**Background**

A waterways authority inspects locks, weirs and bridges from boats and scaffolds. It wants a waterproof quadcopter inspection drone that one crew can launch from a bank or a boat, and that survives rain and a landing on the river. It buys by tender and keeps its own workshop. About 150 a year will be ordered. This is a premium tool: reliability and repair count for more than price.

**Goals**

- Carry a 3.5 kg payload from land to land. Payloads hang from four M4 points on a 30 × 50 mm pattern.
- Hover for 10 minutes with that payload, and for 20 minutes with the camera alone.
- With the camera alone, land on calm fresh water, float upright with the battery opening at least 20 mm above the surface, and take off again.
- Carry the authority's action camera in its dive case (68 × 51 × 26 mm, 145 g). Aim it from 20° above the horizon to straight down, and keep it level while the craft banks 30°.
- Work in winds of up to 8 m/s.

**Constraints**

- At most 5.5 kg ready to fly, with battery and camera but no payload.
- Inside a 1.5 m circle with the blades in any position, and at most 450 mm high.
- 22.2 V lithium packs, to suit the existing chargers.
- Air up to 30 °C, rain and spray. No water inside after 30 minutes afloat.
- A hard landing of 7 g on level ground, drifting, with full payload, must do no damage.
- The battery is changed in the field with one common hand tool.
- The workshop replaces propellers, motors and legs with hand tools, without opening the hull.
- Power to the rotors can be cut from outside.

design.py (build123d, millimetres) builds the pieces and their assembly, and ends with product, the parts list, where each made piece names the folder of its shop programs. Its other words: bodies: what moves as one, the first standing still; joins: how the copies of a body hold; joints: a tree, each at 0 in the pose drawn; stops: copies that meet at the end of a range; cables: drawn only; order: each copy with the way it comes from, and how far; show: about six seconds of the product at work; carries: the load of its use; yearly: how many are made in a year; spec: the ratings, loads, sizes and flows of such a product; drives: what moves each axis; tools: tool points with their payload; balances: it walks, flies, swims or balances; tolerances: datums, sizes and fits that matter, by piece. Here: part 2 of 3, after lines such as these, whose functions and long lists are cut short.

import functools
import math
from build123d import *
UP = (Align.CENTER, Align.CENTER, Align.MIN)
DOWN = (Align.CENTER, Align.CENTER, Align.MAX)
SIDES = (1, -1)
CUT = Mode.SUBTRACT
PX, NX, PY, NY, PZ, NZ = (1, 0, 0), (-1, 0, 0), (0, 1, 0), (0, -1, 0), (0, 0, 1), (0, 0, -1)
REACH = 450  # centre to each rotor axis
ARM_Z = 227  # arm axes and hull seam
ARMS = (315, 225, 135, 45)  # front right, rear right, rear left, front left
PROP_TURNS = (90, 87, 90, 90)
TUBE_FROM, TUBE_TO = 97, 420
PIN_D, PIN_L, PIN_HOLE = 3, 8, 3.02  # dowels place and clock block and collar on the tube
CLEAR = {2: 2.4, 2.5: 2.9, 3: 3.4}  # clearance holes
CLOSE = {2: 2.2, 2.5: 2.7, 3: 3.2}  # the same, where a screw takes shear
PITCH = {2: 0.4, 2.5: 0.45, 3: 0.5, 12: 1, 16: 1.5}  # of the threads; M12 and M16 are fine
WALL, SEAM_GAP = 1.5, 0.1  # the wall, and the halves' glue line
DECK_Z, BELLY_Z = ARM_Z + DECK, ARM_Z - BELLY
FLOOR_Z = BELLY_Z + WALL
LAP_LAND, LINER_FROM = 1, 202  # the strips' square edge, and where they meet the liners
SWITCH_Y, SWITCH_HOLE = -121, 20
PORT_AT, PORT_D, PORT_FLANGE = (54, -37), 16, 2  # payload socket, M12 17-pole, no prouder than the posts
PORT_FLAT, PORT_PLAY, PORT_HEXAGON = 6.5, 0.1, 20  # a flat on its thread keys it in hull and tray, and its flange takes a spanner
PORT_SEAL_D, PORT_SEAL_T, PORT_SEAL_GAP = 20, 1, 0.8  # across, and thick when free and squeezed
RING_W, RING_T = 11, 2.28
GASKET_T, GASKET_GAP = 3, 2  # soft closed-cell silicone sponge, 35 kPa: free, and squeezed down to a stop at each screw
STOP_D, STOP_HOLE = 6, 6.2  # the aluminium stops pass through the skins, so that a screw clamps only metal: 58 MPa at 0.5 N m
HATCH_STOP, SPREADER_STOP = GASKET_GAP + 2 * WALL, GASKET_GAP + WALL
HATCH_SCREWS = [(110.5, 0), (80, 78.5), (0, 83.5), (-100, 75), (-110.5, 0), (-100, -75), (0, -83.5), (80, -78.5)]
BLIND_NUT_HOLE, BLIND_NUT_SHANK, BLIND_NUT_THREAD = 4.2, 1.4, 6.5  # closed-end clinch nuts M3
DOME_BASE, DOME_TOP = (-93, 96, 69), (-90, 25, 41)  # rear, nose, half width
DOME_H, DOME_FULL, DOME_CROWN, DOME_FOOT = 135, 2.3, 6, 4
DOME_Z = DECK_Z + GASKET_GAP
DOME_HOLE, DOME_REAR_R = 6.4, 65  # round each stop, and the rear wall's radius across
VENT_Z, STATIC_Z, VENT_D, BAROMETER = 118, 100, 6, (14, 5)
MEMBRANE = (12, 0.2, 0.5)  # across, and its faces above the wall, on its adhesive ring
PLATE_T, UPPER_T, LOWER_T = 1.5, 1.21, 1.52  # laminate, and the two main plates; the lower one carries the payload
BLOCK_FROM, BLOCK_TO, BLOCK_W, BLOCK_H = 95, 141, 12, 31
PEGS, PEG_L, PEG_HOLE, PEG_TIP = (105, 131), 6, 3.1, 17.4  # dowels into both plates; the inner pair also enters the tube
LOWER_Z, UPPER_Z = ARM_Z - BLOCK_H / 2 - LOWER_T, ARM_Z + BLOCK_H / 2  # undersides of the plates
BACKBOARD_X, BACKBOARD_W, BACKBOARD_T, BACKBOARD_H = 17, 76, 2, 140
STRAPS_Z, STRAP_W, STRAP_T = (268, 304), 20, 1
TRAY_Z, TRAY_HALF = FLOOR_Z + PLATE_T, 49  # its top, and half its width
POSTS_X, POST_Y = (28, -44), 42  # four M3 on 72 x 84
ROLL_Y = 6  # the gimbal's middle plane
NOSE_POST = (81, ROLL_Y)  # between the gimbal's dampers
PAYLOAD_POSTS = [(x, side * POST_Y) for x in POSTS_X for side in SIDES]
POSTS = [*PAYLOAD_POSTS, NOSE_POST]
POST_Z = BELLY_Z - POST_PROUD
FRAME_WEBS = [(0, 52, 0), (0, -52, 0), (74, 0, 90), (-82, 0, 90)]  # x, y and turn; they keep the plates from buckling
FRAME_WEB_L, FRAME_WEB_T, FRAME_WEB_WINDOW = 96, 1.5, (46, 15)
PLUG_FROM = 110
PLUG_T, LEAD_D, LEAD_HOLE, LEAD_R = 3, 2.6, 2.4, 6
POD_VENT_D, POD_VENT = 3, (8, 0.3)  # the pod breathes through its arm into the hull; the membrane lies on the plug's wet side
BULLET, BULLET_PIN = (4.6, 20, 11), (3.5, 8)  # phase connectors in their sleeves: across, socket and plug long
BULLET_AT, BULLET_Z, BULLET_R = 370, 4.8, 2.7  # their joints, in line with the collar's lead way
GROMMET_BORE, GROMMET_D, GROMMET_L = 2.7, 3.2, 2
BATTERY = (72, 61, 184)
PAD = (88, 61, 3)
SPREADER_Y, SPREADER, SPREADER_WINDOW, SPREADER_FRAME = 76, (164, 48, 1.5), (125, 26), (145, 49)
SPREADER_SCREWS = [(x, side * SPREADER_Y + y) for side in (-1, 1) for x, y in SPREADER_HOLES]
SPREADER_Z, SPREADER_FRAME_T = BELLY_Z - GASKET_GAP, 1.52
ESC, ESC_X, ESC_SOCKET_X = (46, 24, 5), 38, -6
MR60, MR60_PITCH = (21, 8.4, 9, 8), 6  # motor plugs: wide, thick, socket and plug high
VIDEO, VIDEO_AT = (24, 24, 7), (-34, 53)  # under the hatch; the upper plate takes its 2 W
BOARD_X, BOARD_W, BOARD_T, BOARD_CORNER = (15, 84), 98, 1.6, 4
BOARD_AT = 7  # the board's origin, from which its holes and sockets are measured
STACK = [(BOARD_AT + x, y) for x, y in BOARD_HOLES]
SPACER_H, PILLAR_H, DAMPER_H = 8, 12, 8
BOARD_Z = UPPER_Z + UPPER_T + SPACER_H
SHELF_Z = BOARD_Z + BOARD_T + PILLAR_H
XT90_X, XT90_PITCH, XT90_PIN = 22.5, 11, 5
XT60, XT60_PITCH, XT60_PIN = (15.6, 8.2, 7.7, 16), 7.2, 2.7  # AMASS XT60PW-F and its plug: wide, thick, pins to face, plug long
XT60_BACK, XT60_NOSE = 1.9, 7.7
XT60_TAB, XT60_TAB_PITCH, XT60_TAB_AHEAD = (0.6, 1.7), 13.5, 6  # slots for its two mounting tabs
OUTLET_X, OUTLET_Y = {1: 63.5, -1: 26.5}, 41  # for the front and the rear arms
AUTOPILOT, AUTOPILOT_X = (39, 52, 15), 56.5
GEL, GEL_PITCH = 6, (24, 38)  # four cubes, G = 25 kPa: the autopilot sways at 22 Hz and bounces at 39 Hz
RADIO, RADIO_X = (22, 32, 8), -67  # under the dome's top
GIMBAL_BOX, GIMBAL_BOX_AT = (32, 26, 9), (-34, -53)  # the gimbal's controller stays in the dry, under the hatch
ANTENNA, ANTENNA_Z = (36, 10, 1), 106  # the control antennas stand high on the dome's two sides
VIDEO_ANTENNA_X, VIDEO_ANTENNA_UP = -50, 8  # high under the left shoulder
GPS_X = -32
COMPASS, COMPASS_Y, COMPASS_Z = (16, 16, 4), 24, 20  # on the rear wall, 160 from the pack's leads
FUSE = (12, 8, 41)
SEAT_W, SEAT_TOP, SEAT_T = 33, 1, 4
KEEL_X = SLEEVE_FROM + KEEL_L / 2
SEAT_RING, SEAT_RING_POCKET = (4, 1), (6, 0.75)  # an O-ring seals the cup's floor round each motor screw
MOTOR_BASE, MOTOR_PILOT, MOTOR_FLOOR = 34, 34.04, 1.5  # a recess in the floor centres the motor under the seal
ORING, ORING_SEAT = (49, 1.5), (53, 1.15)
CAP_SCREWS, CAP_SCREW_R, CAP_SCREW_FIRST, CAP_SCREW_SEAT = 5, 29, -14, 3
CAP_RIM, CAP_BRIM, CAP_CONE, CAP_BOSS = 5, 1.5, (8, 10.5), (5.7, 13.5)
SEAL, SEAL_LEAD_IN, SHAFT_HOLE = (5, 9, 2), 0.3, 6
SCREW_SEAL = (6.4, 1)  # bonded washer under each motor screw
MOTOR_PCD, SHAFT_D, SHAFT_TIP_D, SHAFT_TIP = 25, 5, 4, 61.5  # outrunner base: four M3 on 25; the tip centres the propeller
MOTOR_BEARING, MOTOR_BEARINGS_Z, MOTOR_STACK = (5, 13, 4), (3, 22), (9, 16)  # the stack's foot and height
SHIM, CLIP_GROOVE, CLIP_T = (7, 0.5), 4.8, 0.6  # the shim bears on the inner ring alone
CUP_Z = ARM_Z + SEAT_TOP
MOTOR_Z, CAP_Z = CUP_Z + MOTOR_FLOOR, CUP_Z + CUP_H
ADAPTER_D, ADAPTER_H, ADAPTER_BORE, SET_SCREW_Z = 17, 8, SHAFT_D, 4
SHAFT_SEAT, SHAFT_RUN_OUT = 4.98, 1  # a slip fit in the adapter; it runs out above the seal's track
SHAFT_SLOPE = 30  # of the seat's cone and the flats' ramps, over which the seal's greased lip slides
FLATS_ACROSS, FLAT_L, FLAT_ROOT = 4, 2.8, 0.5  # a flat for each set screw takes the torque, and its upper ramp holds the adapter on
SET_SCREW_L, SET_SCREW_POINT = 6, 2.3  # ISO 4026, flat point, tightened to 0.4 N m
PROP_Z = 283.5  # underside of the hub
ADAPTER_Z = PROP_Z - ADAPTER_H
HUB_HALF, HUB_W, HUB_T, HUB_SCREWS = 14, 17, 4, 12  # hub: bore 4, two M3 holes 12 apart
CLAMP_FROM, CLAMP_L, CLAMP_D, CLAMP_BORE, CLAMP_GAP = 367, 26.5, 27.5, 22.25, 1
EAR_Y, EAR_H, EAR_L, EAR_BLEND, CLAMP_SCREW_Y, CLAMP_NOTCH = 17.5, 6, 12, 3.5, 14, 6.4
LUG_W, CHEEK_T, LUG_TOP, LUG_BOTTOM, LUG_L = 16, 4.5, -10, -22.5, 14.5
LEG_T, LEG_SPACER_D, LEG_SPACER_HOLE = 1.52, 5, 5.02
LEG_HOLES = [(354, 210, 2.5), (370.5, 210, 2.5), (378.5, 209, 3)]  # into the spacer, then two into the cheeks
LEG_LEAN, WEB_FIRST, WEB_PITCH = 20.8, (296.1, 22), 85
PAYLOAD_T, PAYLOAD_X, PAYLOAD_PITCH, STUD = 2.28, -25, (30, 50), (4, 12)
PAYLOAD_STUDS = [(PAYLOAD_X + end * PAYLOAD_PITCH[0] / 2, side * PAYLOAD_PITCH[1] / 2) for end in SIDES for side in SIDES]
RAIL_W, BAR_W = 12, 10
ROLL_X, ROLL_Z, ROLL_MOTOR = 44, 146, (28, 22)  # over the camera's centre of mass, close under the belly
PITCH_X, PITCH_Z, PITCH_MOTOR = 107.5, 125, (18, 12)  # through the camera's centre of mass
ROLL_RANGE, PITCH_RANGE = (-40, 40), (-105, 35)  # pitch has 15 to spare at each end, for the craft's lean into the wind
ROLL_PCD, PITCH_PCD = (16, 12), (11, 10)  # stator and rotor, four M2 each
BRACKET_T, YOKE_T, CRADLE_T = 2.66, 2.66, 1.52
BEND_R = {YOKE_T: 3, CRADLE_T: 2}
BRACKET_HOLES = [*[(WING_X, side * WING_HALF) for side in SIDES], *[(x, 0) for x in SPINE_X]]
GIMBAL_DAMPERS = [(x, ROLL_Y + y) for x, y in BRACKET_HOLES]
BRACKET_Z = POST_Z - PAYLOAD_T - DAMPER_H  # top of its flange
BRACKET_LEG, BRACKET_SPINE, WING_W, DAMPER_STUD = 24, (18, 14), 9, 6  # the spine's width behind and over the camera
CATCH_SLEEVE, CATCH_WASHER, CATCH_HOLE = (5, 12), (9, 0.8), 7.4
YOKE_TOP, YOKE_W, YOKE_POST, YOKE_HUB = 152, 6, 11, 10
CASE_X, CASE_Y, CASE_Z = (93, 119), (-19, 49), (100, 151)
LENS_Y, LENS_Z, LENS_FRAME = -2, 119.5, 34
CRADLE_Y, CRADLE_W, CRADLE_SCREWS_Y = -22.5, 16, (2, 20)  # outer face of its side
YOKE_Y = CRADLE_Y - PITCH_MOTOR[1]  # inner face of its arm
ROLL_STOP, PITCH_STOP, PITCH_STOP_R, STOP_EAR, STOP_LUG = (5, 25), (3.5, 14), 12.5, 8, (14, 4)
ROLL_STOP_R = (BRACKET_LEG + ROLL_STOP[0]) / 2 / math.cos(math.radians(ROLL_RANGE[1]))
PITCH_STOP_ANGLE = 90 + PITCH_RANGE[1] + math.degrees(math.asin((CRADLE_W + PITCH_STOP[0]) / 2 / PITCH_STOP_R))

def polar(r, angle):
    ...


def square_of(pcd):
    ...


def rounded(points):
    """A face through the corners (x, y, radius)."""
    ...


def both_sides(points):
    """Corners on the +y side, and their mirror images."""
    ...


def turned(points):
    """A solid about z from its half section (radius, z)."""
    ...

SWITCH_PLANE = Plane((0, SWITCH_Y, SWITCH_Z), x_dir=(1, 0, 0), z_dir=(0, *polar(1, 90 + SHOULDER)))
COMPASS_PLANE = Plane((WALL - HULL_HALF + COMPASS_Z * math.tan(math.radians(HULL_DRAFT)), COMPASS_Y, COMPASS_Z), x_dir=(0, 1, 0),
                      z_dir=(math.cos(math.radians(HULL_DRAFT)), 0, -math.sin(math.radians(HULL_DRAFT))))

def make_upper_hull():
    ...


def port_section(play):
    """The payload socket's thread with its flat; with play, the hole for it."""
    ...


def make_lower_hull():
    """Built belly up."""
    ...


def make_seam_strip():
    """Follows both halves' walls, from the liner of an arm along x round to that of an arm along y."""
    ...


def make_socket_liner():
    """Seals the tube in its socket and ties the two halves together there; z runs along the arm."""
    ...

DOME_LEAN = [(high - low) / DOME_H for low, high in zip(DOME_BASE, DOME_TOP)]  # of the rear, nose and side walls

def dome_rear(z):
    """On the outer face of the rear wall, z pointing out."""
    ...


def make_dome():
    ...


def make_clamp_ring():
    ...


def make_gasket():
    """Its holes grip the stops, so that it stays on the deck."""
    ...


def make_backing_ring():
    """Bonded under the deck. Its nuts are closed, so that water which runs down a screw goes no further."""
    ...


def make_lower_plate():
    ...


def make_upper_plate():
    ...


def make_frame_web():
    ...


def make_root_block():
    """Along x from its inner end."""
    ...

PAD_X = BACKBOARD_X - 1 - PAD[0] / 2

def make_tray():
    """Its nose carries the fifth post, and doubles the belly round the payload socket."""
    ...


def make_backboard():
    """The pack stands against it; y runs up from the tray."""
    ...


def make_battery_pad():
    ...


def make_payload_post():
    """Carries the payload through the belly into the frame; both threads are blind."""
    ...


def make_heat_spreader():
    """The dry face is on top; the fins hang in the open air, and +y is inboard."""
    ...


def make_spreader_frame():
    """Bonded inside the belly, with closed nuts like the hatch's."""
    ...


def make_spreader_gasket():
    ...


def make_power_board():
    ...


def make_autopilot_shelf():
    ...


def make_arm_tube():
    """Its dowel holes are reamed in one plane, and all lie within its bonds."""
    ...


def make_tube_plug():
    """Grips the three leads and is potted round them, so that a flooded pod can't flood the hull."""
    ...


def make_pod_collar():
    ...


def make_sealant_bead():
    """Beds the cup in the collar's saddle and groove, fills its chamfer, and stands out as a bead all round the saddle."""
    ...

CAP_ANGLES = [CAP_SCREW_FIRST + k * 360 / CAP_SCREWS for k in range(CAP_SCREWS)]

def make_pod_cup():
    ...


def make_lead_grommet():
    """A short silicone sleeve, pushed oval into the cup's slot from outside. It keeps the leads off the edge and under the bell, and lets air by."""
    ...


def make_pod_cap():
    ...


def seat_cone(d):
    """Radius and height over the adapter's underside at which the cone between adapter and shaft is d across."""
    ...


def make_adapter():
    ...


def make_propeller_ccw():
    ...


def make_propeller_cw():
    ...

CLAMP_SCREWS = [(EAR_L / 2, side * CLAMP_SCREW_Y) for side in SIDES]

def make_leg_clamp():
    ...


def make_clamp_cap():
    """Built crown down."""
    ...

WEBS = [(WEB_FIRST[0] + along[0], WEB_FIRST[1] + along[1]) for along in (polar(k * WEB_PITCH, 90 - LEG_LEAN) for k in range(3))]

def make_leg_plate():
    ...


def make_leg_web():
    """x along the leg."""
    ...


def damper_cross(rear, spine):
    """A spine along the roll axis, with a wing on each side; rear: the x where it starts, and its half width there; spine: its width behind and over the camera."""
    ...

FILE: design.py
def make_payload_plate():
    """Two rails for the studs, two cross bars to the posts, and a cross for the gimbal's dampers."""
    (front, rear), ear, waist = POSTS_X, BAR_W / 2, (PAYLOAD_PITCH[1] + RAIL_W) / 2
    tip, cross = POST_Y + ear, damper_cross((front, RAIL_W / 2), (RAIL_W, BAR_W))
    outline = rounded(both_sides([(front + ear, tip, 4), (front - ear, tip, 4), (front - ear, waist, 4), (rear + ear, waist, 4), (rear + ear, tip, 4), (rear - ear, tip, 4)]))
    with BuildPart() as part:
        with BuildSketch():
            add(outline)
            with Locations((0, ROLL_Y)):
                add(cross)
            with Locations(POSTS + GIMBAL_DAMPERS):
                Circle(CLEAR[3] / 2, mode=CUT)
            with Locations(PAYLOAD_STUDS):
                Circle(STUD[0] / 2, mode=CUT)
            with Locations(((front + rear) / 2, 0)):
                RectangleRounded(front - rear - BAR_W, PAYLOAD_PITCH[1] - RAIL_W, 6, mode=CUT)
        extrude(amount=PAYLOAD_T)
    return part.part


def bend_section(thickness):
    """A quarter bend about the origin, between +x and +y."""
    with BuildSketch(mode=Mode.PRIVATE) as sketch:
        Circle(BEND_R[thickness] + thickness)
        Circle(BEND_R[thickness], mode=CUT)
        Rectangle(10, 10, align=Align.MIN, mode=Mode.INTERSECT)
    return sketch.sketch


def motor_holes(pcd, centre):
    """Holes for a gimbal motor's face: four M2, and the middle one."""
    with BuildSketch(mode=Mode.PRIVATE) as sketch:
        Circle(centre / 2)
        with Locations(square_of(pcd)):
            Circle(1.1)
    return sketch.sketch


BRACKET_BEND = (ROLL_X + BEND_R[BRACKET_T], BRACKET_Z - BRACKET_T - BEND_R[BRACKET_T])  # x, z of the bend's axis
YOKE_BEND = (ROLL_X + ROLL_MOTOR[1] + YOKE_T + BEND_R[YOKE_T], YOKE_Y + BEND_R[YOKE_T])  # x, y
CRADLE_BEND = (CRADLE_Y + CRADLE_T + BEND_R[CRADLE_T], CASE_Z[1] - BEND_R[CRADLE_T])  # y, z


def bracket_faces():
    """The flange (x, y) and the leg (y, z) of the roll bracket."""
    x, z = BRACKET_BEND
    holes, half = motor_holes(ROLL_PCD[0], GROMMET_D), BRACKET_LEG / 2
    outline = damper_cross((x, half), BRACKET_SPINE)
    with BuildSketch(mode=Mode.PRIVATE) as flange:
        add(outline)
        with Locations(BRACKET_HOLES):
            Circle(CLEAR[3] / 2, mode=CUT)
        with Locations((NOSE_POST[0], 0)):
            Circle(CATCH_HOLE / 2, mode=CUT)
    with BuildSketch(mode=Mode.PRIVATE) as leg:
        with Locations((0, ROLL_Z)):
            Circle(half)
            Rectangle(BRACKET_LEG, z - ROLL_Z, align=(Align.CENTER, Align.MIN))
            add(holes, mode=CUT)
    return flange.sketch, leg.sketch


def make_roll_bracket():
    (flange, leg), bend = bracket_faces(), bend_section(BRACKET_T)
    with BuildPart() as part:
        extrude(Plane.XY.offset(BRACKET_Z) * flange, amount=-BRACKET_T)
        extrude(Plane.YZ.offset(ROLL_X) * leg, amount=-BRACKET_T)
        extrude(Plane((BRACKET_BEND[0], 0, BRACKET_BEND[1]), x_dir=(-1, 0, 0), z_dir=(0, 1, 0)) * bend, amount=BRACKET_LEG / 2, both=True)
    return part.part


PITCH_STOP_AT = tuple(a + b for a, b in zip((PITCH_X, PITCH_Z), polar(PITCH_STOP_R, PITCH_STOP_ANGLE)))  # x, z
ROLL_STOPS_AT = [(ROLL_Y + side * ROLL_STOP_R, ROLL_Z) for side in SIDES]  # y, z


def yoke_faces():
    """The arm (x, z) and the back (y, z) of the yoke."""
    (x, y), low, post = YOKE_BEND, YOKE_TOP - YOKE_W, YOKE_POST / 2
    pitch_holes, roll_holes = motor_holes(PITCH_PCD[0], GROMMET_D), motor_holes(ROLL_PCD[1], 4)
    outline = rounded([(x, YOKE_TOP, 0), (x, low, 0), (PITCH_X - post, low, 3), (PITCH_X - post, PITCH_Z, 0), (PITCH_X + post, PITCH_Z, 0), (PITCH_X + post, YOKE_TOP, 8)])
    with BuildSketch(mode=Mode.PRIVATE) as arm:
        add(outline)
        with Locations((PITCH_X, PITCH_Z)):
            Circle(PITCH_MOTOR[0] / 2)
            SlotCenterPoint(polar(PITCH_STOP_R / 2, PITCH_STOP_ANGLE), polar(PITCH_STOP_R, PITCH_STOP_ANGLE), STOP_EAR)
            add(pitch_holes, mode=CUT)
        with Locations(PITCH_STOP_AT):
            Circle(CLOSE[2] / 2, mode=CUT)
    with BuildSketch(mode=Mode.PRIVATE) as back:
        with Locations((ROLL_Y, YOKE_TOP)):
            Rectangle(ROLL_Y - y, YOKE_W, align=Align.MAX)
        with Locations((ROLL_Y, ROLL_Z)):
            Circle(YOKE_HUB)
            SlotCenterToCenter(2 * ROLL_STOP_R, STOP_EAR)
            add(roll_holes, mode=CUT)
        with Locations(ROLL_STOPS_AT):
            Circle(CLOSE[2.5] / 2, mode=CUT)
    return arm.sketch, back.sketch


def make_yoke():
    (arm, back), bend = yoke_faces(), bend_section(YOKE_T)
    with BuildPart() as part:
        extrude(Plane.XZ.offset(-YOKE_Y) * arm, amount=YOKE_T)
        extrude(Plane.YZ.offset(ROLL_X + ROLL_MOTOR[1]) * back, amount=YOKE_T)
        extrude(Plane((*YOKE_BEND, YOKE_TOP), x_dir=(-1, 0, 0), z_dir=(0, 0, 1)) * bend, amount=-YOKE_W)
    return part.part


def cradle_faces():
    """The top (x, y) and the side (x, z) of the cradle."""
    (y, z), holes = CRADLE_BEND, motor_holes(PITCH_PCD[1], GROMMET_D)
    with BuildSketch(mode=Mode.PRIVATE) as top:
        with Locations((PITCH_X, CRADLE_SCREWS_Y[1])):
            Circle(CRADLE_W / 2)
            Rectangle(CRADLE_W, CRADLE_SCREWS_Y[1] - y, align=(Align.CENTER, Align.MAX))
        with Locations([(PITCH_X, at) for at in CRADLE_SCREWS_Y]):
            Circle(CLEAR[3] / 2, mode=CUT)
    with BuildSketch(mode=Mode.PRIVATE) as side:
        with Locations((PITCH_X, PITCH_Z)):
            Circle(CRADLE_W / 2)
            Rectangle(CRADLE_W, z - PITCH_Z, align=(Align.CENTER, Align.MIN))
            with Locations(Rot(0, 0, PITCH_STOP_ANGLE - PITCH_RANGE[0]) * Pos(0, PITCH_STOP[0] / 2)):
                RectangleRounded(*STOP_LUG, 1, align=Align.MIN)
            add(holes, mode=CUT)
    return top.sketch, side.sketch


def make_cradle():
    (top, side), bend = cradle_faces(), bend_section(CRADLE_T)
    with BuildPart() as part:
        extrude(Plane.XY.offset(CASE_Z[1]) * top, amount=CRADLE_T)
        extrude(Plane.XZ.offset(-CRADLE_Y) * side, amount=-CRADLE_T)
        extrude(Plane((PITCH_X, *CRADLE_BEND), x_dir=(0, -1, 0), z_dir=(-1, 0, 0)) * bend, amount=CRADLE_W / 2, both=True)
    return part.part


# ---------------------------------------------------------------- bought parts

HEADS = {("ISO4762", 2): (3.8, 2, 1.5), ("ISO4762", 2.5): (4.5, 2.5, 2), ("ISO4762", 3): (5.5, 3, 2.5),
         ("ISO7380", 2.5): (4.7, 1.4, 1.5), ("ISO7380", 3): (5.7, 1.65, 2), ("ISO7045", 2): (4, 1.6, 0), ("truss", 3): (6.9, 1.9, 0)}  # across, high, key


def make_screw(standard, d, length):
    across, high, key = HEADS[standard, d]
    r, tip = across / 2, 0.12 * d
    crown = {"ISO4762": [(r, 0.9 * high), (r - 0.08 * d, high)], "ISO7380": [(r, 0.15 * high), (0.91 * r, 0.4 * high), (0.7 * r, 0.76 * high), (0.45 * r, high)],
             "ISO7045": [(r, 0.45 * high), (0.57 * r, high)], "truss": [(r, 0.15 * high), (0.8 * r, 0.55 * high), (0.55 * r, 0.85 * high), (0.3 * r, high)]}[standard]
    with BuildPart() as part:
        add(turned([(0, -length), (d / 2 - tip, -length), (d / 2, tip - length), (d / 2, 0), (r, 0), *crown, (0, high)]))
        with BuildSketch(Plane.XY.offset(high)):
            if key:
                RegularPolygon(key / 2, 6, major_radius=False)
            else:
                Rectangle(d, d / 4)
                Rectangle(d / 4, d)
        extrude(amount=-0.55 * high, mode=CUT)
    return part.part


def make_set_screw():
    """M3 with a flat point."""
    r = SET_SCREW_POINT / 2
    with BuildPart() as part:
        add(turned([(0, -SET_SCREW_L), (r, -SET_SCREW_L), (1.5, 1.5 - r - SET_SCREW_L), (1.5, 0), (0, 0)]))
        with BuildSketch():
            RegularPolygon(0.75, 6, major_radius=False)
        extrude(amount=-2, mode=CUT)
    return part.part


def make_dowel(d, length):
    with BuildPart() as part:
        Cylinder(d / 2, length, align=UP)
        chamfer(part.edges().filter_by(GeomType.CIRCLE), d / 10)
    return part.part


def make_blind_nut():
    """Its shank enters the sheet below z = 0."""
    shank, floor = BLIND_NUT_HOLE / 2, BLIND_NUT_THREAD - BLIND_NUT_SHANK
    with BuildPart() as part:
        add(turned([(1.5, -BLIND_NUT_SHANK), (shank, -BLIND_NUT_SHANK), (shank, 0), (3.2, 0), (3.2, 1.5), (shank, 1.5), (shank, floor + 1), (0, floor + 1), (0, floor), (1.5, floor)]))
    return part.part


def make_stud():
    """Self-clinching; its head lies flush with the sheet's far face, z = 0."""
    d, length = STUD
    with BuildPart() as part:
        Cylinder(d / 2, length, align=UP)
        chamfer(part.edges().sort_by(Axis.Z)[-1], 0.12 * d)
    return part.part


def make_dome_pad(across, low, high):
    """A round patch that follows the dome's rear wall, from low to high above its outer face."""
    with BuildPart() as part:
        with BuildSketch(Plane.XZ), Locations((0, -DOME_REAR_R)):
            Circle(DOME_REAR_R + high)
            Circle(DOME_REAR_R + low, mode=CUT)
        extrude(amount=across, both=True)
        Cylinder(across / 2, 2 * across, mode=Mode.INTERSECT)
    return part.part


def make_bullet(plug):
    """Sleeved; the plug's pin enters the socket below z = 0."""
    (across, socket, body), (pin, deep) = BULLET, BULLET_PIN
    with BuildPart() as part:
        Cylinder(across / 2, body if plug else socket, align=UP if plug else DOWN)
        Cylinder(pin / 2, deep, align=DOWN, mode=Mode.ADD if plug else CUT)
    return part.part


def make_ring(bore, outside, low, high):
    """A washer, insert, spacer or bearing ring."""
    with BuildPart() as part:
        with BuildSketch(Plane.XY.offset(low)):
            Circle(outside / 2)
            Circle(bore / 2, mode=CUT)
        extrude(amount=high - low)
    return part.part


def make_hexagon(flats, high, bore, deep=None, stud=0):
    """A nut or standoff."""
    with BuildPart() as part:
        with BuildSketch():
            RegularPolygon(flats / 2, 6, major_radius=False)
        extrude(amount=high)
        if stud:
            Cylinder(bore / 2, stud, align=DOWN)
        with Locations((0, 0, high)):
            Cylinder(bore / 2, deep or high, align=DOWN, mode=CUT)
    return part.part


def make_damper():
    with BuildPart() as part:
        add(turned([(0, -DAMPER_STUD), (1.5, -DAMPER_STUD), (1.5, 0), (4, 0), (4, 2), (3.2, DAMPER_H / 2), (4, DAMPER_H - 2), (4, DAMPER_H),
                    (1.5, DAMPER_H), (1.5, DAMPER_H - 4.5), (0, DAMPER_H - 4.5)]))
    return part.part


def make_o_ring(bore, cord):
    with BuildPart() as part:
        Torus((bore + cord) / 2, cord / 2)
    return part.part


def make_shaft_seal():
    """Free: its jacket is 0.15 over the seat, and its lip 0.3 under the shaft. The open side, z = 0, is greased and faces the water."""
    bore, outside, high = SEAL[0] - 0.3, SEAL[1] + 0.15, SEAL[2]
    with BuildPart() as part:
        add(turned([(outside / 2, 0), (outside / 2, high), (bore / 2 + 0.4, high), (bore / 2, high - 0.6), (bore / 2, high - 0.9), (bore / 2 + 0.9, high - 0.6), (bore / 2 + 1.2, 0)]))
    return part.part


STACK_MIDDLE, STACK_TOP = MOTOR_STACK[0] + MOTOR_STACK[1] / 2, sum(MOTOR_STACK)
CLIP_Z = MOTOR_BEARINGS_Z[0] - SHIM[1] - CLIP_T


def make_motor_stator():
    """Turned base, bearing tube and a 41 x 16 stack of 24 wound teeth."""
    seat, (low, high), wide, base = MOTOR_BEARING[1] / 2 - 0.003, MOTOR_BEARINGS_Z, MOTOR_BEARING[2], MOTOR_BASE / 2
    with BuildPart() as part:
        add(turned([(seat, 0), (base - 0.3, 0), (base, 0.3), (base, 6), (8, 6), (8, MOTOR_STACK[0]), (11, MOTOR_STACK[0]), (11, STACK_TOP), (8, STACK_TOP),
                    (8, high + wide), (seat, high + wide), (seat, high), (seat - 1, high), (seat - 1, low + wide), (seat, low + wide)]))
        with PolarLocations(15, 24):
            with Locations((0, 0, STACK_MIDDLE)):
                Box(9, 2.4, MOTOR_STACK[1] + 3.5)
            with Locations((4.9, 0, STACK_MIDDLE)):
                Box(1.1, 4.2, MOTOR_STACK[1])
        with Locations(square_of(MOTOR_PCD)):
            Cylinder(1.5, 6, align=UP, mode=CUT)
    return part.part


def make_motor_rotor():
    """Vented bell with 22 magnets."""
    r, hub = SHAFT_D / 2, MOTOR_BEARINGS_Z[1] + MOTOR_BEARING[2]
    with BuildPart() as part:
        add(turned([(r, hub), (3.5, hub), (3.5, hub + 1), (6, hub + 1), (6, hub + 3), (22, hub + 2), (22, 7.5), (23, 7.5), (23, hub + 3), (21, hub + 4.5),
                    (6, hub + 6), (6, hub + 7.5), (r, hub + 7.5)]))
        with PolarLocations(21.5, 22), Locations((0, 0, STACK_MIDDLE)):
            Box(1.4, 4.6, MOTOR_STACK[1])
        with PolarLocations(14, 6), Locations((0, 0, hub + 4)):
            Cylinder(5, 6, mode=CUT)
    return part.part


def make_motor_shaft():
    """With its circlip groove, and two ground flats with polished edges for the set screws; they lie on the neutral axis of the blades' moment."""
    r, groove, seat, tip = SHAFT_D / 2, CLIP_GROOVE / 2, SHAFT_SEAT / 2, SHAFT_TIP_D / 2
    foot, floor = ADAPTER_Z - MOTOR_Z, FLATS_ACROSS / 2
    cone = [(radius, foot + z) for radius, z in (seat_cone(SHAFT_SEAT), seat_cone(SHAFT_TIP_D))]
    mouth = FLAT_L / 2 + (SHAFT_D - floor) / math.tan(math.radians(SHAFT_SLOPE))
    flat = rounded(both_sides([(SHAFT_D, mouth, 0), (floor, FLAT_L / 2, FLAT_ROOT)]))
    with BuildPart() as part:
        add(turned([(0, 0.6), (r - 0.3, 0.6), (r, 0.9), (r, CLIP_Z - 0.05), (groove, CLIP_Z - 0.05), (groove, CLIP_Z + CLIP_T), (r, CLIP_Z + CLIP_T),
                    (r, foot - SHAFT_RUN_OUT), (seat, foot), *cone, (tip, SHAFT_TIP - 0.4), (tip - 0.4, SHAFT_TIP), (0, SHAFT_TIP)]))
        with BuildSketch(Plane.YZ.shift_origin((0, 0, foot + SET_SCREW_Z))):
            with PolarLocations(0, 2):
                add(flat)
        extrude(amount=r, both=True, mode=CUT)
    return part.part


def make_clip():
    """DIN 471; pliers put it on along the shaft."""
    with BuildPart() as part:
        with BuildSketch():
            Circle(3.4)
            with GridLocations(0, 2.6, 1, 2), Locations((3.6, 0)):
                Circle(1.1)
                Circle(0.5, mode=CUT)
            Circle(CLIP_GROOVE / 2, mode=CUT)
            Rectangle(5, 0.6, align=(Align.MIN, Align.CENTER), mode=CUT)
        extrude(amount=CLIP_T)
    return part.part


def make_gimbal_stator(size, pcd):
    """Base and potted core on a hollow axle, along z; the bell's skirt laps the base, over a seal."""
    r, high = size[0] / 2, size[1]
    with BuildPart() as part:
        add(turned([(1.6, 0), (r, 0), (r, 2), (r - 1, 2), (r - 1, 3.5), (r - 2.2, 3.5), (r - 2.2, high - 3.7), (1.6, high - 3.7)]))
        with Locations(square_of(pcd)):
            Cylinder(1, 4, align=UP, mode=CUT)
    return part.part

def make_gimbal_rotor(size, pcd):
    r, high = size[0] / 2, size[1]
    with BuildPart() as part:
        add(turned([(r - 0.9, 3.7), (r - 0.9, 2.2), (r, 2.2), (r, high - 0.5), (r - 0.5, high), (1.6, high), (1.6, high - 3.6), (r - 2.1, high - 3.6), (r - 2.1, 3.7)]))
        with Locations([(*at, high) for at in square_of(pcd)]):
            Cylinder(1, 3.6, align=DOWN, mode=CUT)
    return part.part


def make_module(length, width, height, corner=2):
    """A pack or a cased electronic unit, standing on z = 0."""
    with BuildPart() as part:
        with BuildSketch():
            RectangleRounded(length, width, corner)
        extrude(amount=height)
        chamfer(part.edges().group_by(Axis.Z)[-1], min(corner / 2, height / 4))
    return part.part


XT60_MOUTH = Pos(0, XT60[2], XT60[1] / 2) * Rot(-90, 0, 0)
MR60_MOUTH = Pos(ESC_SOCKET_X, 0, ESC[2] + MR60[2])


def keyed(wide, thick):
    """A plug's nose, with two corners cut so that it enters one way only."""
    x, y = wide / 2 - 1, thick / 2 - 1
    return rounded(both_sides([(x, y - 2, 0), (x - 2, y, 0), (-x, y, 0)]))


def make_mr60_plug():
    """Its nose enters the socket below z = 0."""
    wide, thick, _, high = MR60
    nose = keyed(wide, thick)
    with BuildPart() as part:
        with BuildSketch():
            RectangleRounded(wide, thick, 1)
        extrude(amount=high)
        extrude(nose, amount=1 - high)
    return part.part


def make_xt60_socket():
    """Lies on the board, soldered by its pins at the origin and by two tabs; its nose points to +y, beyond the board's edge."""
    wide, thick, face, _ = XT60
    nose = keyed(wide, thick)
    with BuildPart() as part:
        with Locations((0, (face - XT60_BACK) / 2, 0)):
            Box(wide, face + XT60_BACK, thick, align=UP)
        extrude(XT60_MOUTH * nose, amount=XT60_NOSE)
        with GridLocations(XT60_PITCH, 0, 2, 1):
            Cylinder(XT60_PIN / 2 - 0.1, BOARD_T + 1, align=DOWN)
        with Locations((0, XT60_TAB_AHEAD)), GridLocations(XT60_TAB_PITCH, 0, 2, 1):
            Box(XT60_TAB[0] - 0.2, XT60_TAB[1] - 0.4, BOARD_T + 1, align=DOWN)
    return part.part


def make_xt60_plug():
    """Its shroud opens at z = 0."""
    wide, thick, _, length = XT60
    nose = keyed(wide, thick)
    with BuildPart() as part:
        with BuildSketch():
            RectangleRounded(wide, thick, 1)
        extrude(amount=length)
        extrude(nose, amount=XT60_NOSE, mode=CUT)
    return part.part


def make_esc():
    """Cooling face on z = 0; the motor's socket stands on it, and two capacitors lie at the supply end, +x."""
    (length, _, thick), (wide, across, high, deep) = ESC, MR60
    nose = keyed(wide, across)
    with BuildPart() as part:
        Box(*ESC, align=UP)
        with Locations((ESC_SOCKET_X, 0, thick)):
            Box(wide, across, high, align=UP)
        extrude(MR60_MOUTH * nose, amount=1 - deep, mode=CUT)
        with Locations([(length / 2 - 9, side * 7.5, thick + 3) for side in SIDES]):
            Cylinder(4, 16, rotation=(0, 90, 0))
    return part.part


def make_xt90(plug):
    with BuildPart() as part:
        with BuildSketch():
            RectangleRounded(10, 21, 2)
        extrude(amount=14 if plug else 18)
        with BuildSketch(Plane.XY.offset(0 if plug else 18)):
            add(rounded(both_sides([(4, 7, 0), (1.5, 9.5, 0), (-4, 9.5, 0)])))  # keyed
        extrude(amount=-10, mode=Mode.ADD if plug else CUT)
        if not plug:
            with Locations([(0, side * XT90_PITCH / 2) for side in SIDES]):
                Cylinder(XT90_PIN / 2 - 0.1, BOARD_T + 1, align=DOWN)
    return part.part


def make_strap():
    front, half = BACKBOARD_X + BACKBOARD_T, BATTERY[1] / 2
    loop = lambda more: rounded(both_sides([(front + more, half + more, 0.3 + more), (BACKBOARD_X - BATTERY[0] - more, half + more, 4 + more)]))
    outside, inside = loop(STRAP_T), loop(0)
    with BuildPart() as part:
        with BuildSketch():
            add(outside)
            add(inside, mode=CUT)
        extrude(amount=STRAP_W / 2, both=True)
    return part.part


def make_switch():
    """Round rocker under a rubber boot; the panel's face is z = 0."""
    with BuildPart() as part:
        add(turned([(0, -14), (SWITCH_HOLE / 2 - 1.5, -14), (SWITCH_HOLE / 2 - 0.1, -3), (SWITCH_HOLE / 2 - 0.1, 0), (11, 0), (11, 1), (10.3, 2), (8.4, 2), (8, 3.2), (6.5, 4.2), (0, 4.6)]))
        with Locations((0, -7, 14)):
            Cylinder(11.5, 20, rotation=(0, 90, 0), mode=CUT)
        with Locations([(side * 3, 0, -14) for side in SIDES]):
            Box(0.8, 4.8, 5, align=DOWN)
    return part.part


PORT_THREAD, COUPLING = 10, (12, 8)
PORT_PLUG, PORT_OUTLET = (14.5, 21), (8, 17, 15)  # across and high; across, reach, and distance from the socket


def make_payload_socket():
    """Potted, and tight without its plug; the flange's face on the seal is z = 0."""
    shank = port_section(0)
    with BuildPart() as part:
        with BuildSketch():
            RegularPolygon(PORT_HEXAGON / 2, 6, major_radius=False)
        extrude(amount=PORT_FLANGE)
        extrude(shank, amount=-PORT_THREAD)
        with Locations((0, 0, PORT_FLANGE)):
            Cylinder(COUPLING[0] / 2, COUPLING[1], align=DOWN, mode=CUT)
    return part.part


def make_payload_plug():
    (across, high), (outlet, reach, below) = PORT_PLUG, PORT_OUTLET
    with BuildPart() as part:
        Cylinder(across / 2, high, align=UP)
        chamfer(part.edges().sort_by(Axis.Z)[-1], 1)
        Cylinder(COUPLING[0] / 2, COUPLING[1], align=DOWN)
        with Locations(Plane((0, 0, below), z_dir=NX)):
            Cylinder(outlet / 2, reach, align=UP)
    return part.part


CASE_MIDDLE = (sum(CASE_Y) / 2, sum(CASE_Z) / 2)
CAMERA_X, CAMERA_FACE, LENS_D, LENS_X = (99.5, 116.5), (59, 41), 19, (122, 129)
CAMERA_PLUG, FEED_D, DOOR_X = (9, 5, 14), 5, 97.5  # the plug lies beside the camera
CAMERA_MIDDLE = (CASE_MIDDLE[0] + CAMERA_PLUG[1] / 2, CASE_MIDDLE[1])
CAMERA_ROOM = (CAMERA_FACE[0] + CAMERA_PLUG[1], CAMERA_FACE[1])


def make_camera_case():
    (back, front), (near, far), (low, high) = CASE_X, CASE_Y, CASE_Z
    with BuildPart() as part:
        with BuildSketch(Plane.YZ.offset(back)), Locations(CASE_MIDDLE):
            RectangleRounded(far - near, high - low, 7)
        extrude(amount=front - back)
        with BuildSketch(Plane.YZ.offset(DOOR_X)), Locations(CASE_MIDDLE):  # the door's seam
            Rectangle(far - near, high - low)
            RectangleRounded(far - near - 1, high - low - 1, 6.5, mode=CUT)
        extrude(amount=0.6, mode=CUT)
        with BuildSketch(Plane.YZ.offset(front)), Locations((LENS_Y, LENS_Z)):
            RectangleRounded(LENS_FRAME - 3, LENS_FRAME - 3, 5)
        extrude(amount=LENS_X[0] - front)
        with Locations(Plane((108, far, high - 15), z_dir=(0, 1, 0))):
            Cylinder(4.5, 1.5, align=UP)  # button
        with Locations(Plane((PITCH_X, near, PITCH_Z), z_dir=(0, 1, 0))):
            Cylinder(FEED_D / 2, 5, align=UP, mode=CUT)
        with BuildSketch(Plane.YZ.offset(CAMERA_X[0])), Locations(CASE_MIDDLE):
            RectangleRounded(*CAMERA_ROOM, 3)
        extrude(amount=CAMERA_X[1] - CAMERA_X[0], mode=CUT)
        with BuildSketch(Plane.YZ.offset(CAMERA_X[1])), Locations((LENS_Y, LENS_Z)):
            Circle(LENS_D / 2)
        extrude(amount=4.5, mode=CUT)
        with Locations([(PITCH_X, y, high) for y in CRADLE_SCREWS_Y]):
            Cylinder(1.5, 4.4, align=DOWN, mode=CUT)
    return part.part


def make_camera():
    with BuildPart() as part:
        with BuildSketch(Plane.YZ.offset(CAMERA_X[0])), Locations(CAMERA_MIDDLE):
            RectangleRounded(*CAMERA_FACE, 3)
        extrude(amount=CAMERA_X[1] - CAMERA_X[0])
        with BuildSketch(Plane.YZ.offset(CAMERA_X[1])), Locations((LENS_Y, LENS_Z)):
            Circle(LENS_D / 2)
        extrude(amount=4.5)
    return part.part


def make_camera_plug():
    """Moulded on the camera's lead, and potted in the case's wall."""
    wall = CASE_MIDDLE[0] - CAMERA_ROOM[0] / 2
    with BuildPart() as part:
        with Locations((PITCH_X, wall + CAMERA_PLUG[1] / 2, PITCH_Z)):
            Box(*CAMERA_PLUG)
        with Locations(Plane((PITCH_X, CASE_Y[0], PITCH_Z), z_dir=(0, 1, 0))):
            Cylinder(FEED_D / 2, wall - CASE_Y[0], align=UP)
    return part.part


def make_lens_frame():
    with BuildPart() as part:
        with BuildSketch(Plane.YZ.offset(LENS_X[0])), Locations((LENS_Y, LENS_Z)):
            RectangleRounded(LENS_FRAME, LENS_FRAME, 3)
            RectangleRounded(LENS_FRAME - 8, LENS_FRAME - 8, 5, mode=CUT)
        extrude(amount=LENS_X[1] - LENS_X[0])
    return part.part


def make_case_latch():
    back, low = CASE_X[0], CASE_Z[0]
    hook = rounded([(back, low + 5, 0), (back - 3.5, low + 5, 1), (back - 3.5, low - 9, 3), (back + 14, low - 9, 20), (back + 25, low - 6, 0),
                    (back + 25, low - 4.5, 0), (back + 20, low - 4.5, 0), (back + 20, low, 0), (back + 14, low, 0), (back + 14, low - 5.5, 0), (back, low - 5.5, 0)])
    with BuildPart() as part:
        with BuildSketch(Plane.XZ.offset(-CASE_MIDDLE[0])):
            add(hook)
        extrude(amount=19, both=True)
    return part.part


# ---------------------------------------------------------------- places

FLIP = Rot(180, 0, 0)
ALONG = Rot(0, 90, 0)  # z onto x
arms = [Rot(0, 0, a) for a in ARMS]
pods = [arm * Pos(REACH, 0, 0) for arm in arms]
rotors = [pod * Rot(0, 0, turn) for pod, turn in zip(pods, PROP_TURNS)]
clamps = [arm * Pos(CLAMP_FROM, 0, ARM_Z) for arm in arms]
roll_axis = Location(Plane((ROLL_X, ROLL_Y, ROLL_Z), x_dir=(0, 1, 0), z_dir=(1, 0, 0)))
pitch_axis = Location(Plane((PITCH_X, YOKE_Y, PITCH_Z), x_dir=(1, 0, 0), z_dir=(0, 1, 0)))
compass = Pos(0, 0, ARM_Z) * Location(COMPASS_PLANE)
vent, static_port = (Pos(0, 0, DOME_Z) * Location(dome_rear(z)) for z in (VENT_Z, STATIC_Z))
PHASES = [polar(BULLET_R, a) for a in (210, 90, 330)]  # across the arm and up, for leads 1 to 3
bullets = [arm * Pos(BULLET_AT, y, ARM_Z + BULLET_Z + z) * ALONG for arm in arms for y, z in PHASES]
spreaders = [Pos(0, side * SPREADER_Y, SPREADER_Z) * Rot(0, 0, 90 + 90 * side) for side in (-1, 1)]
CATCH_Z = POST_Z - PAYLOAD_T - CATCH_SLEEVE[1]
RING_Z, BACKING_Z = DOME_Z + WALL, DECK_Z - WALL - RING_T
SHELF_TOP, BOARD_TOP = SHELF_Z + PLATE_T, BOARD_Z + BOARD_T
AUTOPILOT_Z, PLUG_X, PLUG_TOP = SHELF_TOP + GEL, BOARD_AT + XT90_X, BOARD_TOP + 32
BATTERY_X, BATTERY_Z = BACKBOARD_X - BATTERY[0] / 2, TRAY_Z + PAD[2]
GPS_Z, PORT_Z = DOME_Z + DOME_H - WALL, BELLY_Z - PORT_SEAL_GAP
QUARTERS = [tuple(round(math.copysign(1, v)) for v in polar(1, a)) for a in ARMS]  # each arm's end and side
controllers = [Pos(end * ESC_X, side * SPREADER_Y, SPREADER_Z) * Rot(0, 0, 90 - 90 * end) for end, side in QUARTERS]
outlets = [Pos(BOARD_AT + OUTLET_X[end], side * OUTLET_Y, BOARD_TOP) * Rot(0, 0, 90 - 90 * side) for end, side in QUARTERS]


def on_leg(arm, r, z, side, out):
    """On a leg's side, z pointing away from it."""
    return arm * Pos(r, side * (LUG_W / 2 + out), z) * Rot(-90 * side, 0, 0)


def on_dome_side(side):
    """On the inner face of a side wall, at its widest: x runs up the wall, z into the dome."""
    (rear, nose, wide), along = (low + lean * ANTENNA_Z for low, lean in zip(DOME_BASE, DOME_LEAN)), sum(DOME_LEAN[:2]) / 2
    at = ((rear + nose) / 2, side * (wide - WALL * math.hypot(1, DOME_LEAN[2])), DOME_Z + ANTENNA_Z)
    return Location(Plane(at, x_dir=(along, side * DOME_LEAN[2], 1), z_dir=(0, -side, DOME_LEAN[2])))


control_antennas = [on_dome_side(side) for side in SIDES]
video_antenna = Pos(VIDEO_ANTENNA_X, 0, ARM_Z) * Rot(0, 0, 180) * Location(SWITCH_PLANE) * Pos(0, VIDEO_ANTENNA_UP, -WALL) * FLIP

if __name__ == "__main__":
    strip, liner, blind_nut, washer = make_seam_strip(), make_socket_liner(), make_blind_nut(), make_ring(3.2, 7, 0, 0.5)
    block, post, tube, plug, frame_web = make_root_block(), make_payload_post(), make_arm_tube(), make_tube_plug(), make_frame_web()
    spreader, spreader_frame, spreader_gasket, esc = make_heat_spreader(), make_spreader_frame(), make_spreader_gasket(), make_esc()
    m3x5, m3x6, m3x8, m3x10, m3x12 = (make_screw("ISO7380", 3, length) for length in (5, 6, 8, 10, 12))
    m2x4, m2x6, m2_5x8 = make_screw("ISO7045", 2, 4), make_screw("ISO7045", 2, 6), make_screw("ISO7380", 2.5, 8)
    cap_screw, leg_bolt, hatch_screw = make_screw("ISO4762", 2, 8), make_screw("ISO4762", 3, 6), make_screw("truss", 3, 12)
    spacer, pillar, damper, nut = make_hexagon(5.5, SPACER_H, 3), make_hexagon(5.5, PILLAR_H, 3, 6, 5), make_damper(), make_hexagon(5.5, 2.4, 3)
    collar, cup, cap, o_ring, seal, adapter = make_pod_collar(), make_pod_cup(), make_pod_cap(), make_o_ring(*ORING), make_shaft_seal(), make_adapter()
    stator, rotor, shaft, clip, set_screw = make_motor_stator(), make_motor_rotor(), make_motor_shaft(), make_clip(), make_set_screw()
    outer_ring, inner_ring = make_ring(7.7, MOTOR_BEARING[1], 0, MOTOR_BEARING[2]), make_ring(SHAFT_D - 0.004, 7.6, 0, MOTOR_BEARING[2])
    shim, bead, pod_vent = make_ring(SHAFT_D + 0.05, SHIM[0], 0, SHIM[1]), make_sealant_bead(), Cylinder(POD_VENT[0] / 2, POD_VENT[1], align=UP)
    ccw, cw, pin, peg, roll_stop = make_propeller_ccw(), make_propeller_cw(), make_dowel(PIN_D, PIN_L), make_dowel(PIN_D, PEG_L), make_ring(2.5, ROLL_STOP[0], 0, ROLL_STOP[1])
    clamp, clamp_cap, leg_plate, leg_web, leg_spacer = make_leg_clamp(), make_clamp_cap(), make_leg_plate(), make_leg_web(), make_ring(2.5, LEG_SPACER_D, 0, LUG_W)
    strap, antenna, grommet = make_strap(), make_module(*ANTENNA, 1), make_ring(GROMMET_BORE, GROMMET_D - 0.05, 0, GROMMET_L)
    hatch_stop, spreader_stop, screw_seal = make_ring(3.2, STOP_D, 0, HATCH_STOP), make_ring(3.2, STOP_D, 0, SPREADER_STOP), make_ring(3.05, SCREW_SEAL[0], -SCREW_SEAL[1], 0)
    stud, membrane, seat_ring, lead_grommet = make_stud(), make_dome_pad(*MEMBRANE), make_o_ring(*SEAT_RING), make_lead_grommet()
    xt60_socket, xt60_plug, mr60_plug, gel = make_xt60_socket(), make_xt60_plug(), make_mr60_plug(), make_module(GEL, GEL, GEL, 0.4)
    phase_socket, phase_plug = make_bullet(False), make_bullet(True)
    assembly = Compound(children=[
        Pos(0, 0, ARM_Z) * FLIP * make_lower_hull(),  # Lower hull-1
        Pos(0, 0, ARM_Z) * make_upper_hull(),  # Upper hull-1
        *[arm * Pos(0, 0, ARM_Z) * strip for arm in arms],  # Seam strip
        *[arm * Pos(LINER_FROM, 0, ARM_Z) * ALONG * liner for arm in arms],  # Socket liner
        Pos(0, 0, BACKING_Z) * make_backing_ring(),  # Backing ring-1
        *[Pos(x, y, BACKING_Z) * FLIP * blind_nut for x, y in HATCH_SCREWS],  # Hatch insert
        *[Pos(x, y, DECK_Z - WALL) * hatch_stop for x, y in HATCH_SCREWS],  # Gasket stop
        *[Pos(x, y, SPREADER_Z) * spreader_stop for x, y in SPREADER_SCREWS],  # Spreader stop
        Pos(0, 0, DECK_Z + (GASKET_GAP - GASKET_T) / 2) * make_gasket(),  # Gasket-1
        Pos(0, 0, DOME_Z) * make_dome(),  # Dome-1
        Pos(0, 0, RING_Z) * make_clamp_ring(),  # Clamp ring-1
        *[Pos(x, y, RING_Z + RING_T) * hatch_screw for x, y in HATCH_SCREWS],  # Hatch screw
        Pos(0, 0, ARM_Z) * Location(SWITCH_PLANE) * make_switch(),  # Power switch-1
        *[at * membrane for at in (vent, static_port)],  # Vent membrane
        static_port * make_dome_pad(BAROMETER[0], -WALL - BAROMETER[1], -WALL),  # Barometer-1
        compass * make_module(*COMPASS),  # Compass-1
        *[at * antenna for at in control_antennas],  # Control antenna
        video_antenna * antenna,  # Video antenna-1
        Pos(*PORT_AT, PORT_Z) * FLIP * make_payload_socket(),  # Payload socket-1
        Pos(*PORT_AT, PORT_Z + PORT_SEAL_GAP / 2) * make_ring(PORT_D, PORT_SEAL_D, -PORT_SEAL_T / 2, PORT_SEAL_T / 2),  # Socket seal-1
        Pos(*PORT_AT, TRAY_Z) * make_hexagon(19, 3, PORT_D),  # Socket nut-1
        Pos(*PORT_AT, PORT_Z - PORT_FLANGE) * FLIP * make_payload_plug(),  # Payload plug-1
        *[Pos(0, side * SPREADER_Y, FLOOR_Z) * spreader_frame for side in (-1, 1)],  # Spreader frame
        *[Pos(x, y, FLOOR_Z + SPREADER_FRAME_T) * blind_nut for x, y in SPREADER_SCREWS],  # Spreader insert
        *[Pos(0, side * SPREADER_Y, SPREADER_Z + (GASKET_GAP - GASKET_T) / 2) * spreader_gasket for side in (-1, 1)],  # Spreader gasket
        *[at * spreader for at in spreaders],  # Heat spreader
        *[Pos(x, y, SPREADER_Z - SPREADER[2]) * FLIP * m3x10 for x, y in SPREADER_SCREWS],  # Spreader screw
        *[at * esc for at in controllers],  # Speed controller
        *[at * MR60_MOUTH * mr60_plug for at in controllers],  # Motor plug
        Pos(*VIDEO_AT, UPPER_Z + UPPER_T) * make_module(*VIDEO),  # Video transmitter-1
        Pos(0, 0, FLOOR_Z) * make_tray(),  # Battery tray-1
        *[Pos(x, y, POST_Z) * post for x, y in POSTS],  # Payload post
        Pos(0, 0, LOWER_Z) * make_lower_plate(),  # Lower plate-1
        *[Pos(x, y, LOWER_Z + LOWER_T) * m3x6 for x, y in POSTS],  # Post screw
        *[arm * Pos(BLOCK_FROM, 0, ARM_Z) * block for arm in arms],  # Root block
        *[arm * Pos(PEGS[0], 0, ARM_Z + z) * pin for arm in arms for z in (PEG_TIP - PIN_L, -PEG_TIP)],  # Root pin
        *[arm * Pos(PEGS[1], 0, ARM_Z + z) * peg for arm in arms for z in (PEG_TIP - PEG_L, -PEG_TIP)],  # Plate pin
        *[Pos(x, y, ARM_Z) * Rot(0, 0, turn) * Rot(90, 0, 0) * Pos(0, 0, -FRAME_WEB_T / 2) * frame_web for x, y, turn in FRAME_WEBS],  # Frame web
        Pos(0, 0, UPPER_Z) * make_upper_plate(),  # Upper plate-1
        Location(Plane.YZ.shift_origin((0, 0, TRAY_Z)).offset(BACKBOARD_X)) * make_backboard(),  # Backboard-1
        Pos(PAD_X, 0, TRAY_Z) * make_battery_pad(),  # Battery pad-1
        Pos(BATTERY_X, 0, BATTERY_Z) * make_module(*BATTERY, 4),  # Battery-1
        *[Pos(0, 0, z) * strap for z in STRAPS_Z],  # Battery strap
        *[Pos(x, y, UPPER_Z) * FLIP * m3x5 for x, y in STACK],  # Spacer screw
        *[Pos(x, y, UPPER_Z + UPPER_T) * spacer for x, y in STACK],  # Board spacer
        Pos(BOARD_AT, 0, BOARD_Z) * make_power_board(),  # Power board-1
        *[at * xt60_socket for at in outlets],  # Controller socket
        *[at * XT60_MOUTH * xt60_plug for at in outlets],  # Controller plug
        Pos(PLUG_X, 0, BOARD_TOP) * make_xt90(False),  # Battery socket-1
        Pos(PLUG_X, 0, BOARD_TOP + 18) * make_xt90(True),  # Battery plug-1
        Pos(PLUG_X, XT90_PITCH / 2, PLUG_TOP) * make_module(*FUSE),  # Main fuse-1
        *[Pos(x, y, BOARD_TOP) * pillar for x, y in STACK],  # Board pillar
        Pos(0, 0, SHELF_Z) * make_autopilot_shelf(),  # Autopilot shelf-1
        *[Pos(x, y, SHELF_TOP) * m3x5 for x, y in STACK],  # Shelf screw
        *[Pos(AUTOPILOT_X + end * GEL_PITCH[0] / 2, side * GEL_PITCH[1] / 2, SHELF_TOP) * gel for end, side in QUARTERS],  # Shelf damper
        Pos(AUTOPILOT_X, 0, AUTOPILOT_Z) * make_module(*AUTOPILOT, 3),  # Flight controller-1
        Pos(GPS_X, 0, GPS_Z) * FLIP * make_module(38, 38, 9, 6),  # Satellite receiver-1
        Pos(RADIO_X, 0, GPS_Z) * FLIP * make_module(*RADIO),  # Radio receiver-1
        Pos(*GIMBAL_BOX_AT, UPPER_Z + UPPER_T) * make_module(*GIMBAL_BOX),  # Gimbal controller-1
        *[arm * Pos(TUBE_FROM, 0, ARM_Z) * tube for arm in arms],  # Arm tube
        *[arm * Pos(PLUG_FROM, 0, ARM_Z) * ALONG * plug for arm in arms],  # Tube plug
        *[pod * Pos(0, 0, ARM_Z) * collar for pod in pods],  # Pod collar
        *[pod * Pos(KEEL_X, 0, ARM_Z - SEAT_W / 2) * pin for pod in pods],  # Collar pin
        *[pod * Pos(0, 0, CUP_Z) * cup for pod in pods],  # Pod cup
        *[pod * Pos(0, 0, ARM_Z) * bead for pod in pods],  # Sealant bead
        *[arm * Pos(PLUG_FROM + PLUG_T, 0, ARM_Z) * ALONG * pod_vent for arm in arms],  # Pod vent
        *[at * phase_socket for at in bullets],  # Phase socket
        *[at * phase_plug for at in bullets],  # Phase plug
        *[pod * Pos(0, 0, CUP_Z) * lead_grommet for pod in pods],  # Lead grommet
        *[pod * Pos(x, y, CUP_Z - SEAT_RING_POCKET[1] / 2) * seat_ring for pod in pods for x, y in square_of(MOTOR_PCD)],  # Seat O-ring
        *[pod * Pos(0, 0, MOTOR_Z) * stator for pod in pods],  # Motor stator
        *[pod * Pos(0, 0, MOTOR_Z + z) * outer_ring for pod in pods for z in MOTOR_BEARINGS_Z],  # Bearing outer ring
        *[pod * Pos(0, 0, MOTOR_Z + z) * inner_ring for pod in pods for z in MOTOR_BEARINGS_Z],  # Bearing inner ring
        *[at * Pos(0, 0, MOTOR_Z) * rotor for at in rotors],  # Motor rotor
        *[at * Pos(0, 0, MOTOR_Z) * shaft for at in rotors],  # Motor shaft
        *[at * Pos(0, 0, MOTOR_Z + CLIP_Z + CLIP_T) * shim for at in rotors],  # Bearing shim
        *[at * Pos(0, 0, MOTOR_Z + CLIP_Z) * clip for at in rotors],  # Shaft clip
        *[pod * Pos(x, y, CUP_Z - SEAT_T) * screw_seal for pod in pods for x, y in square_of(MOTOR_PCD)],  # Screw seal
        *[pod * Pos(x, y, CUP_Z - SEAT_T - SCREW_SEAL[1]) * FLIP * m3x12 for pod in pods for x, y in square_of(MOTOR_PCD)],  # Motor screw
        *[pod * Pos(0, 0, CAP_Z - ORING_SEAT[1] / 2) * o_ring for pod in pods],  # Cap O-ring
        *[pod * Pos(0, 0, CAP_Z) * cap for pod in pods],  # Pod cap
        *[pod * Pos(0, 0, CAP_Z + CAP_BOSS[1]) * FLIP * seal for pod in pods],  # Shaft seal
        *[pod * Pos(*polar(CAP_SCREW_R, a), CAP_Z + CAP_SCREW_SEAT) * cap_screw for pod in pods for a in CAP_ANGLES],  # Cap screw
        *[at * Pos(0, 0, ADAPTER_Z) * adapter for at in rotors],  # Propeller adapter
        *[at * Pos(0, side * (FLATS_ACROSS / 2 + SET_SCREW_L), ADAPTER_Z + SET_SCREW_Z) * Rot(-90 * side, 0, 0) * set_screw for at in rotors for side in SIDES],  # Set screw
        *[at * Pos(0, 0, PROP_Z) * ccw for at in rotors[0::2]],  # Propeller CCW
        *[at * Pos(0, 0, PROP_Z) * cw for at in rotors[1::2]],  # Propeller CW
        *[at * Pos(side * HUB_SCREWS / 2, 0, PROP_Z + HUB_T) * m3x10 for at in rotors for side in SIDES],  # Propeller screw
        *[at * clamp for at in clamps],  # Leg clamp
        *[at * FLIP * clamp_cap for at in clamps],  # Clamp cap
        *[at * Pos(x, y, EAR_H) * m3x12 for at in clamps for x, y in CLAMP_SCREWS],  # Clamp screw
        *[arm * Pos(0, y, 0) * Rot(90, 0, 0) * leg_plate for arm in arms for y in (LUG_W / 2 + LEG_T, -LUG_W / 2)],  # Leg plate
        *[arm * Pos(r, 0, z) * Rot(0, LEG_LEAN - 90, 0) * Pos(0, 0, -LEG_T / 2) * leg_web for arm in arms for r, z in WEBS],  # Leg web
        *[on_leg(arm, *LEG_HOLES[0][:2], 1, -LUG_W) * leg_spacer for arm in arms],  # Leg spacer
        *[on_leg(arm, r, z, side, LEG_T) * m2_5x8 for arm in arms for side in SIDES for r, z, _ in LEG_HOLES[:2]],  # Leg screw

        *[on_leg(arm, *LEG_HOLES[2][:2], side, LEG_T) * washer for arm in arms for side in SIDES],  # Leg washer
        *[on_leg(arm, *LEG_HOLES[2][:2], side, LEG_T + 0.5) * leg_bolt for arm in arms for side in SIDES],  # Leg bolt
        Pos(0, 0, POST_Z - PAYLOAD_T) * make_payload_plate(),  # Payload plate-1
        *[Pos(x, y, POST_Z) * FLIP * stud for x, y in PAYLOAD_STUDS],  # Payload stud
        *[Pos(x, y, POST_Z - PAYLOAD_T) * FLIP * m3x8 for x, y in PAYLOAD_POSTS],  # Payload screw
        Pos(*NOSE_POST, CATCH_Z) * make_ring(3.2, CATCH_SLEEVE[0], 0, CATCH_SLEEVE[1]),  # Catch sleeve-1
        Pos(*NOSE_POST, CATCH_Z) * make_ring(3.2, CATCH_WASHER[0], -CATCH_WASHER[1], 0),  # Catch washer-1
        Pos(*NOSE_POST, CATCH_Z - CATCH_WASHER[1]) * FLIP * make_screw("ISO7380", 3, 20),  # Catch screw-1
        *[Pos(x, y, BRACKET_Z) * damper for x, y in GIMBAL_DAMPERS],  # Gimbal damper
        *[Pos(x, y, POST_Z) * m3x6 for x, y in GIMBAL_DAMPERS],  # Damper screw
        *[Pos(x, y, BRACKET_Z - BRACKET_T) * FLIP * nut for x, y in GIMBAL_DAMPERS],  # Damper nut
        Pos(0, ROLL_Y, 0) * make_roll_bracket(),  # Roll bracket-1
        roll_axis * make_gimbal_stator(ROLL_MOTOR, ROLL_PCD[0]),  # Roll stator-1
        roll_axis * make_gimbal_rotor(ROLL_MOTOR, ROLL_PCD[1]),  # Roll rotor-1
        Location() * make_yoke(),  # Yoke-1
        *[roll_axis * Pos(side * ROLL_STOP_R, 0, ROLL_MOTOR[1]) * FLIP * roll_stop for side in SIDES],  # Roll stop
        *[roll_axis * Pos(side * ROLL_STOP_R, 0, ROLL_MOTOR[1] + YOKE_T) * m2_5x8 for side in SIDES],  # Roll stop screw
        Pos(PITCH_STOP_AT[0], YOKE_Y, PITCH_STOP_AT[1]) * Rot(-90, 0, 0) * make_ring(2, PITCH_STOP[0], 0, PITCH_STOP[1]),  # Pitch stop-1
        Pos(PITCH_STOP_AT[0], YOKE_Y - YOKE_T, PITCH_STOP_AT[1]) * Rot(90, 0, 0) * m2x6,  # Pitch stop screw-1
        pitch_axis * make_gimbal_stator(PITCH_MOTOR, PITCH_PCD[0]),  # Pitch stator-1
        pitch_axis * make_gimbal_rotor(PITCH_MOTOR, PITCH_PCD[1]),  # Pitch rotor-1
        Location() * make_cradle(),  # Cradle-1
        *[roll_axis * Pos(x, y, -BRACKET_T) * FLIP * m2x6 for x, y in square_of(ROLL_PCD[0])],  # Roll stator screw
        *[roll_axis * Pos(x, y, ROLL_MOTOR[1] + YOKE_T) * m2x6 for x, y in square_of(ROLL_PCD[1])],  # Roll rotor screw
        *[pitch_axis * Pos(x, y, -YOKE_T) * FLIP * m2x6 for x, y in square_of(PITCH_PCD[0])],  # Pitch stator screw
        *[pitch_axis * Pos(x, y, PITCH_MOTOR[1] + CRADLE_T) * m2x4 for x, y in square_of(PITCH_PCD[1])],  # Pitch rotor screw
        pitch_axis * Pos(0, -15, PITCH_MOTOR[1] + CRADLE_T) * make_module(12, 12, 1.5, 1),  # Cradle sensor-1
        *[axis * Pos(0, 0, z) * grommet for axis, z in ((pitch_axis, -YOKE_T), (pitch_axis, PITCH_MOTOR[1]), (roll_axis, -BRACKET_T))],  # Axle grommet
        Location() * make_camera_case(),  # Camera case-1
        Location() * make_camera(),  # Camera-1
        Location() * make_camera_plug(),  # Camera plug-1
        Location() * make_lens_frame(),  # Lens frame-1
        Location() * make_case_latch(),  # Case latch-1
        *[Pos(PITCH_X, y, CASE_Z[1] + CRADLE_T) * m3x5 for y in CRADLE_SCREWS_Y],  # Camera screw
    ])


# ---------------------------------------------------------------- product

def copies(name, count, first=1):
    return [f"{name}-{k}" for k in range(first, first + count)]


def of(name, arm, each):
    """The copies on arm 1 to 4, of a piece that every arm has so many times."""
    return copies(name, each, (arm - 1) * each + 1)


def made(name, material, finish):
    return name, {"folder": name.lower().replace(" ", "_"), "material": material, "finish": finish}


def unit(name, bought, finish, material, grams, **more):
    return name, {"bought": bought, "finish": finish, "material": material, "grams": grams, **more}


def standard(name, bought, finish="stainless steel"):
    return name, {"bought": bought, "finish": finish}


def thread(d, start, end, at=(0, 0), male=False):
    return {"male": male, "d": d, "pitch": PITCH[d], "from": [*at, start], "to": [*at, end]}


def put(names, way=None, travel=30, **more):
    return {"put": [names] if isinstance(names, str) else names, **({"from": list(way), "travel": travel} if way else {}), **more}


def outward(arm, turn=0):
    return (*polar(1, ARMS[arm - 1] + turn), 0)


def on_arm(arm, r, across, z):
    return tuple(Vector(r, across, z).rotate(Axis.Z, ARMS[arm - 1]))
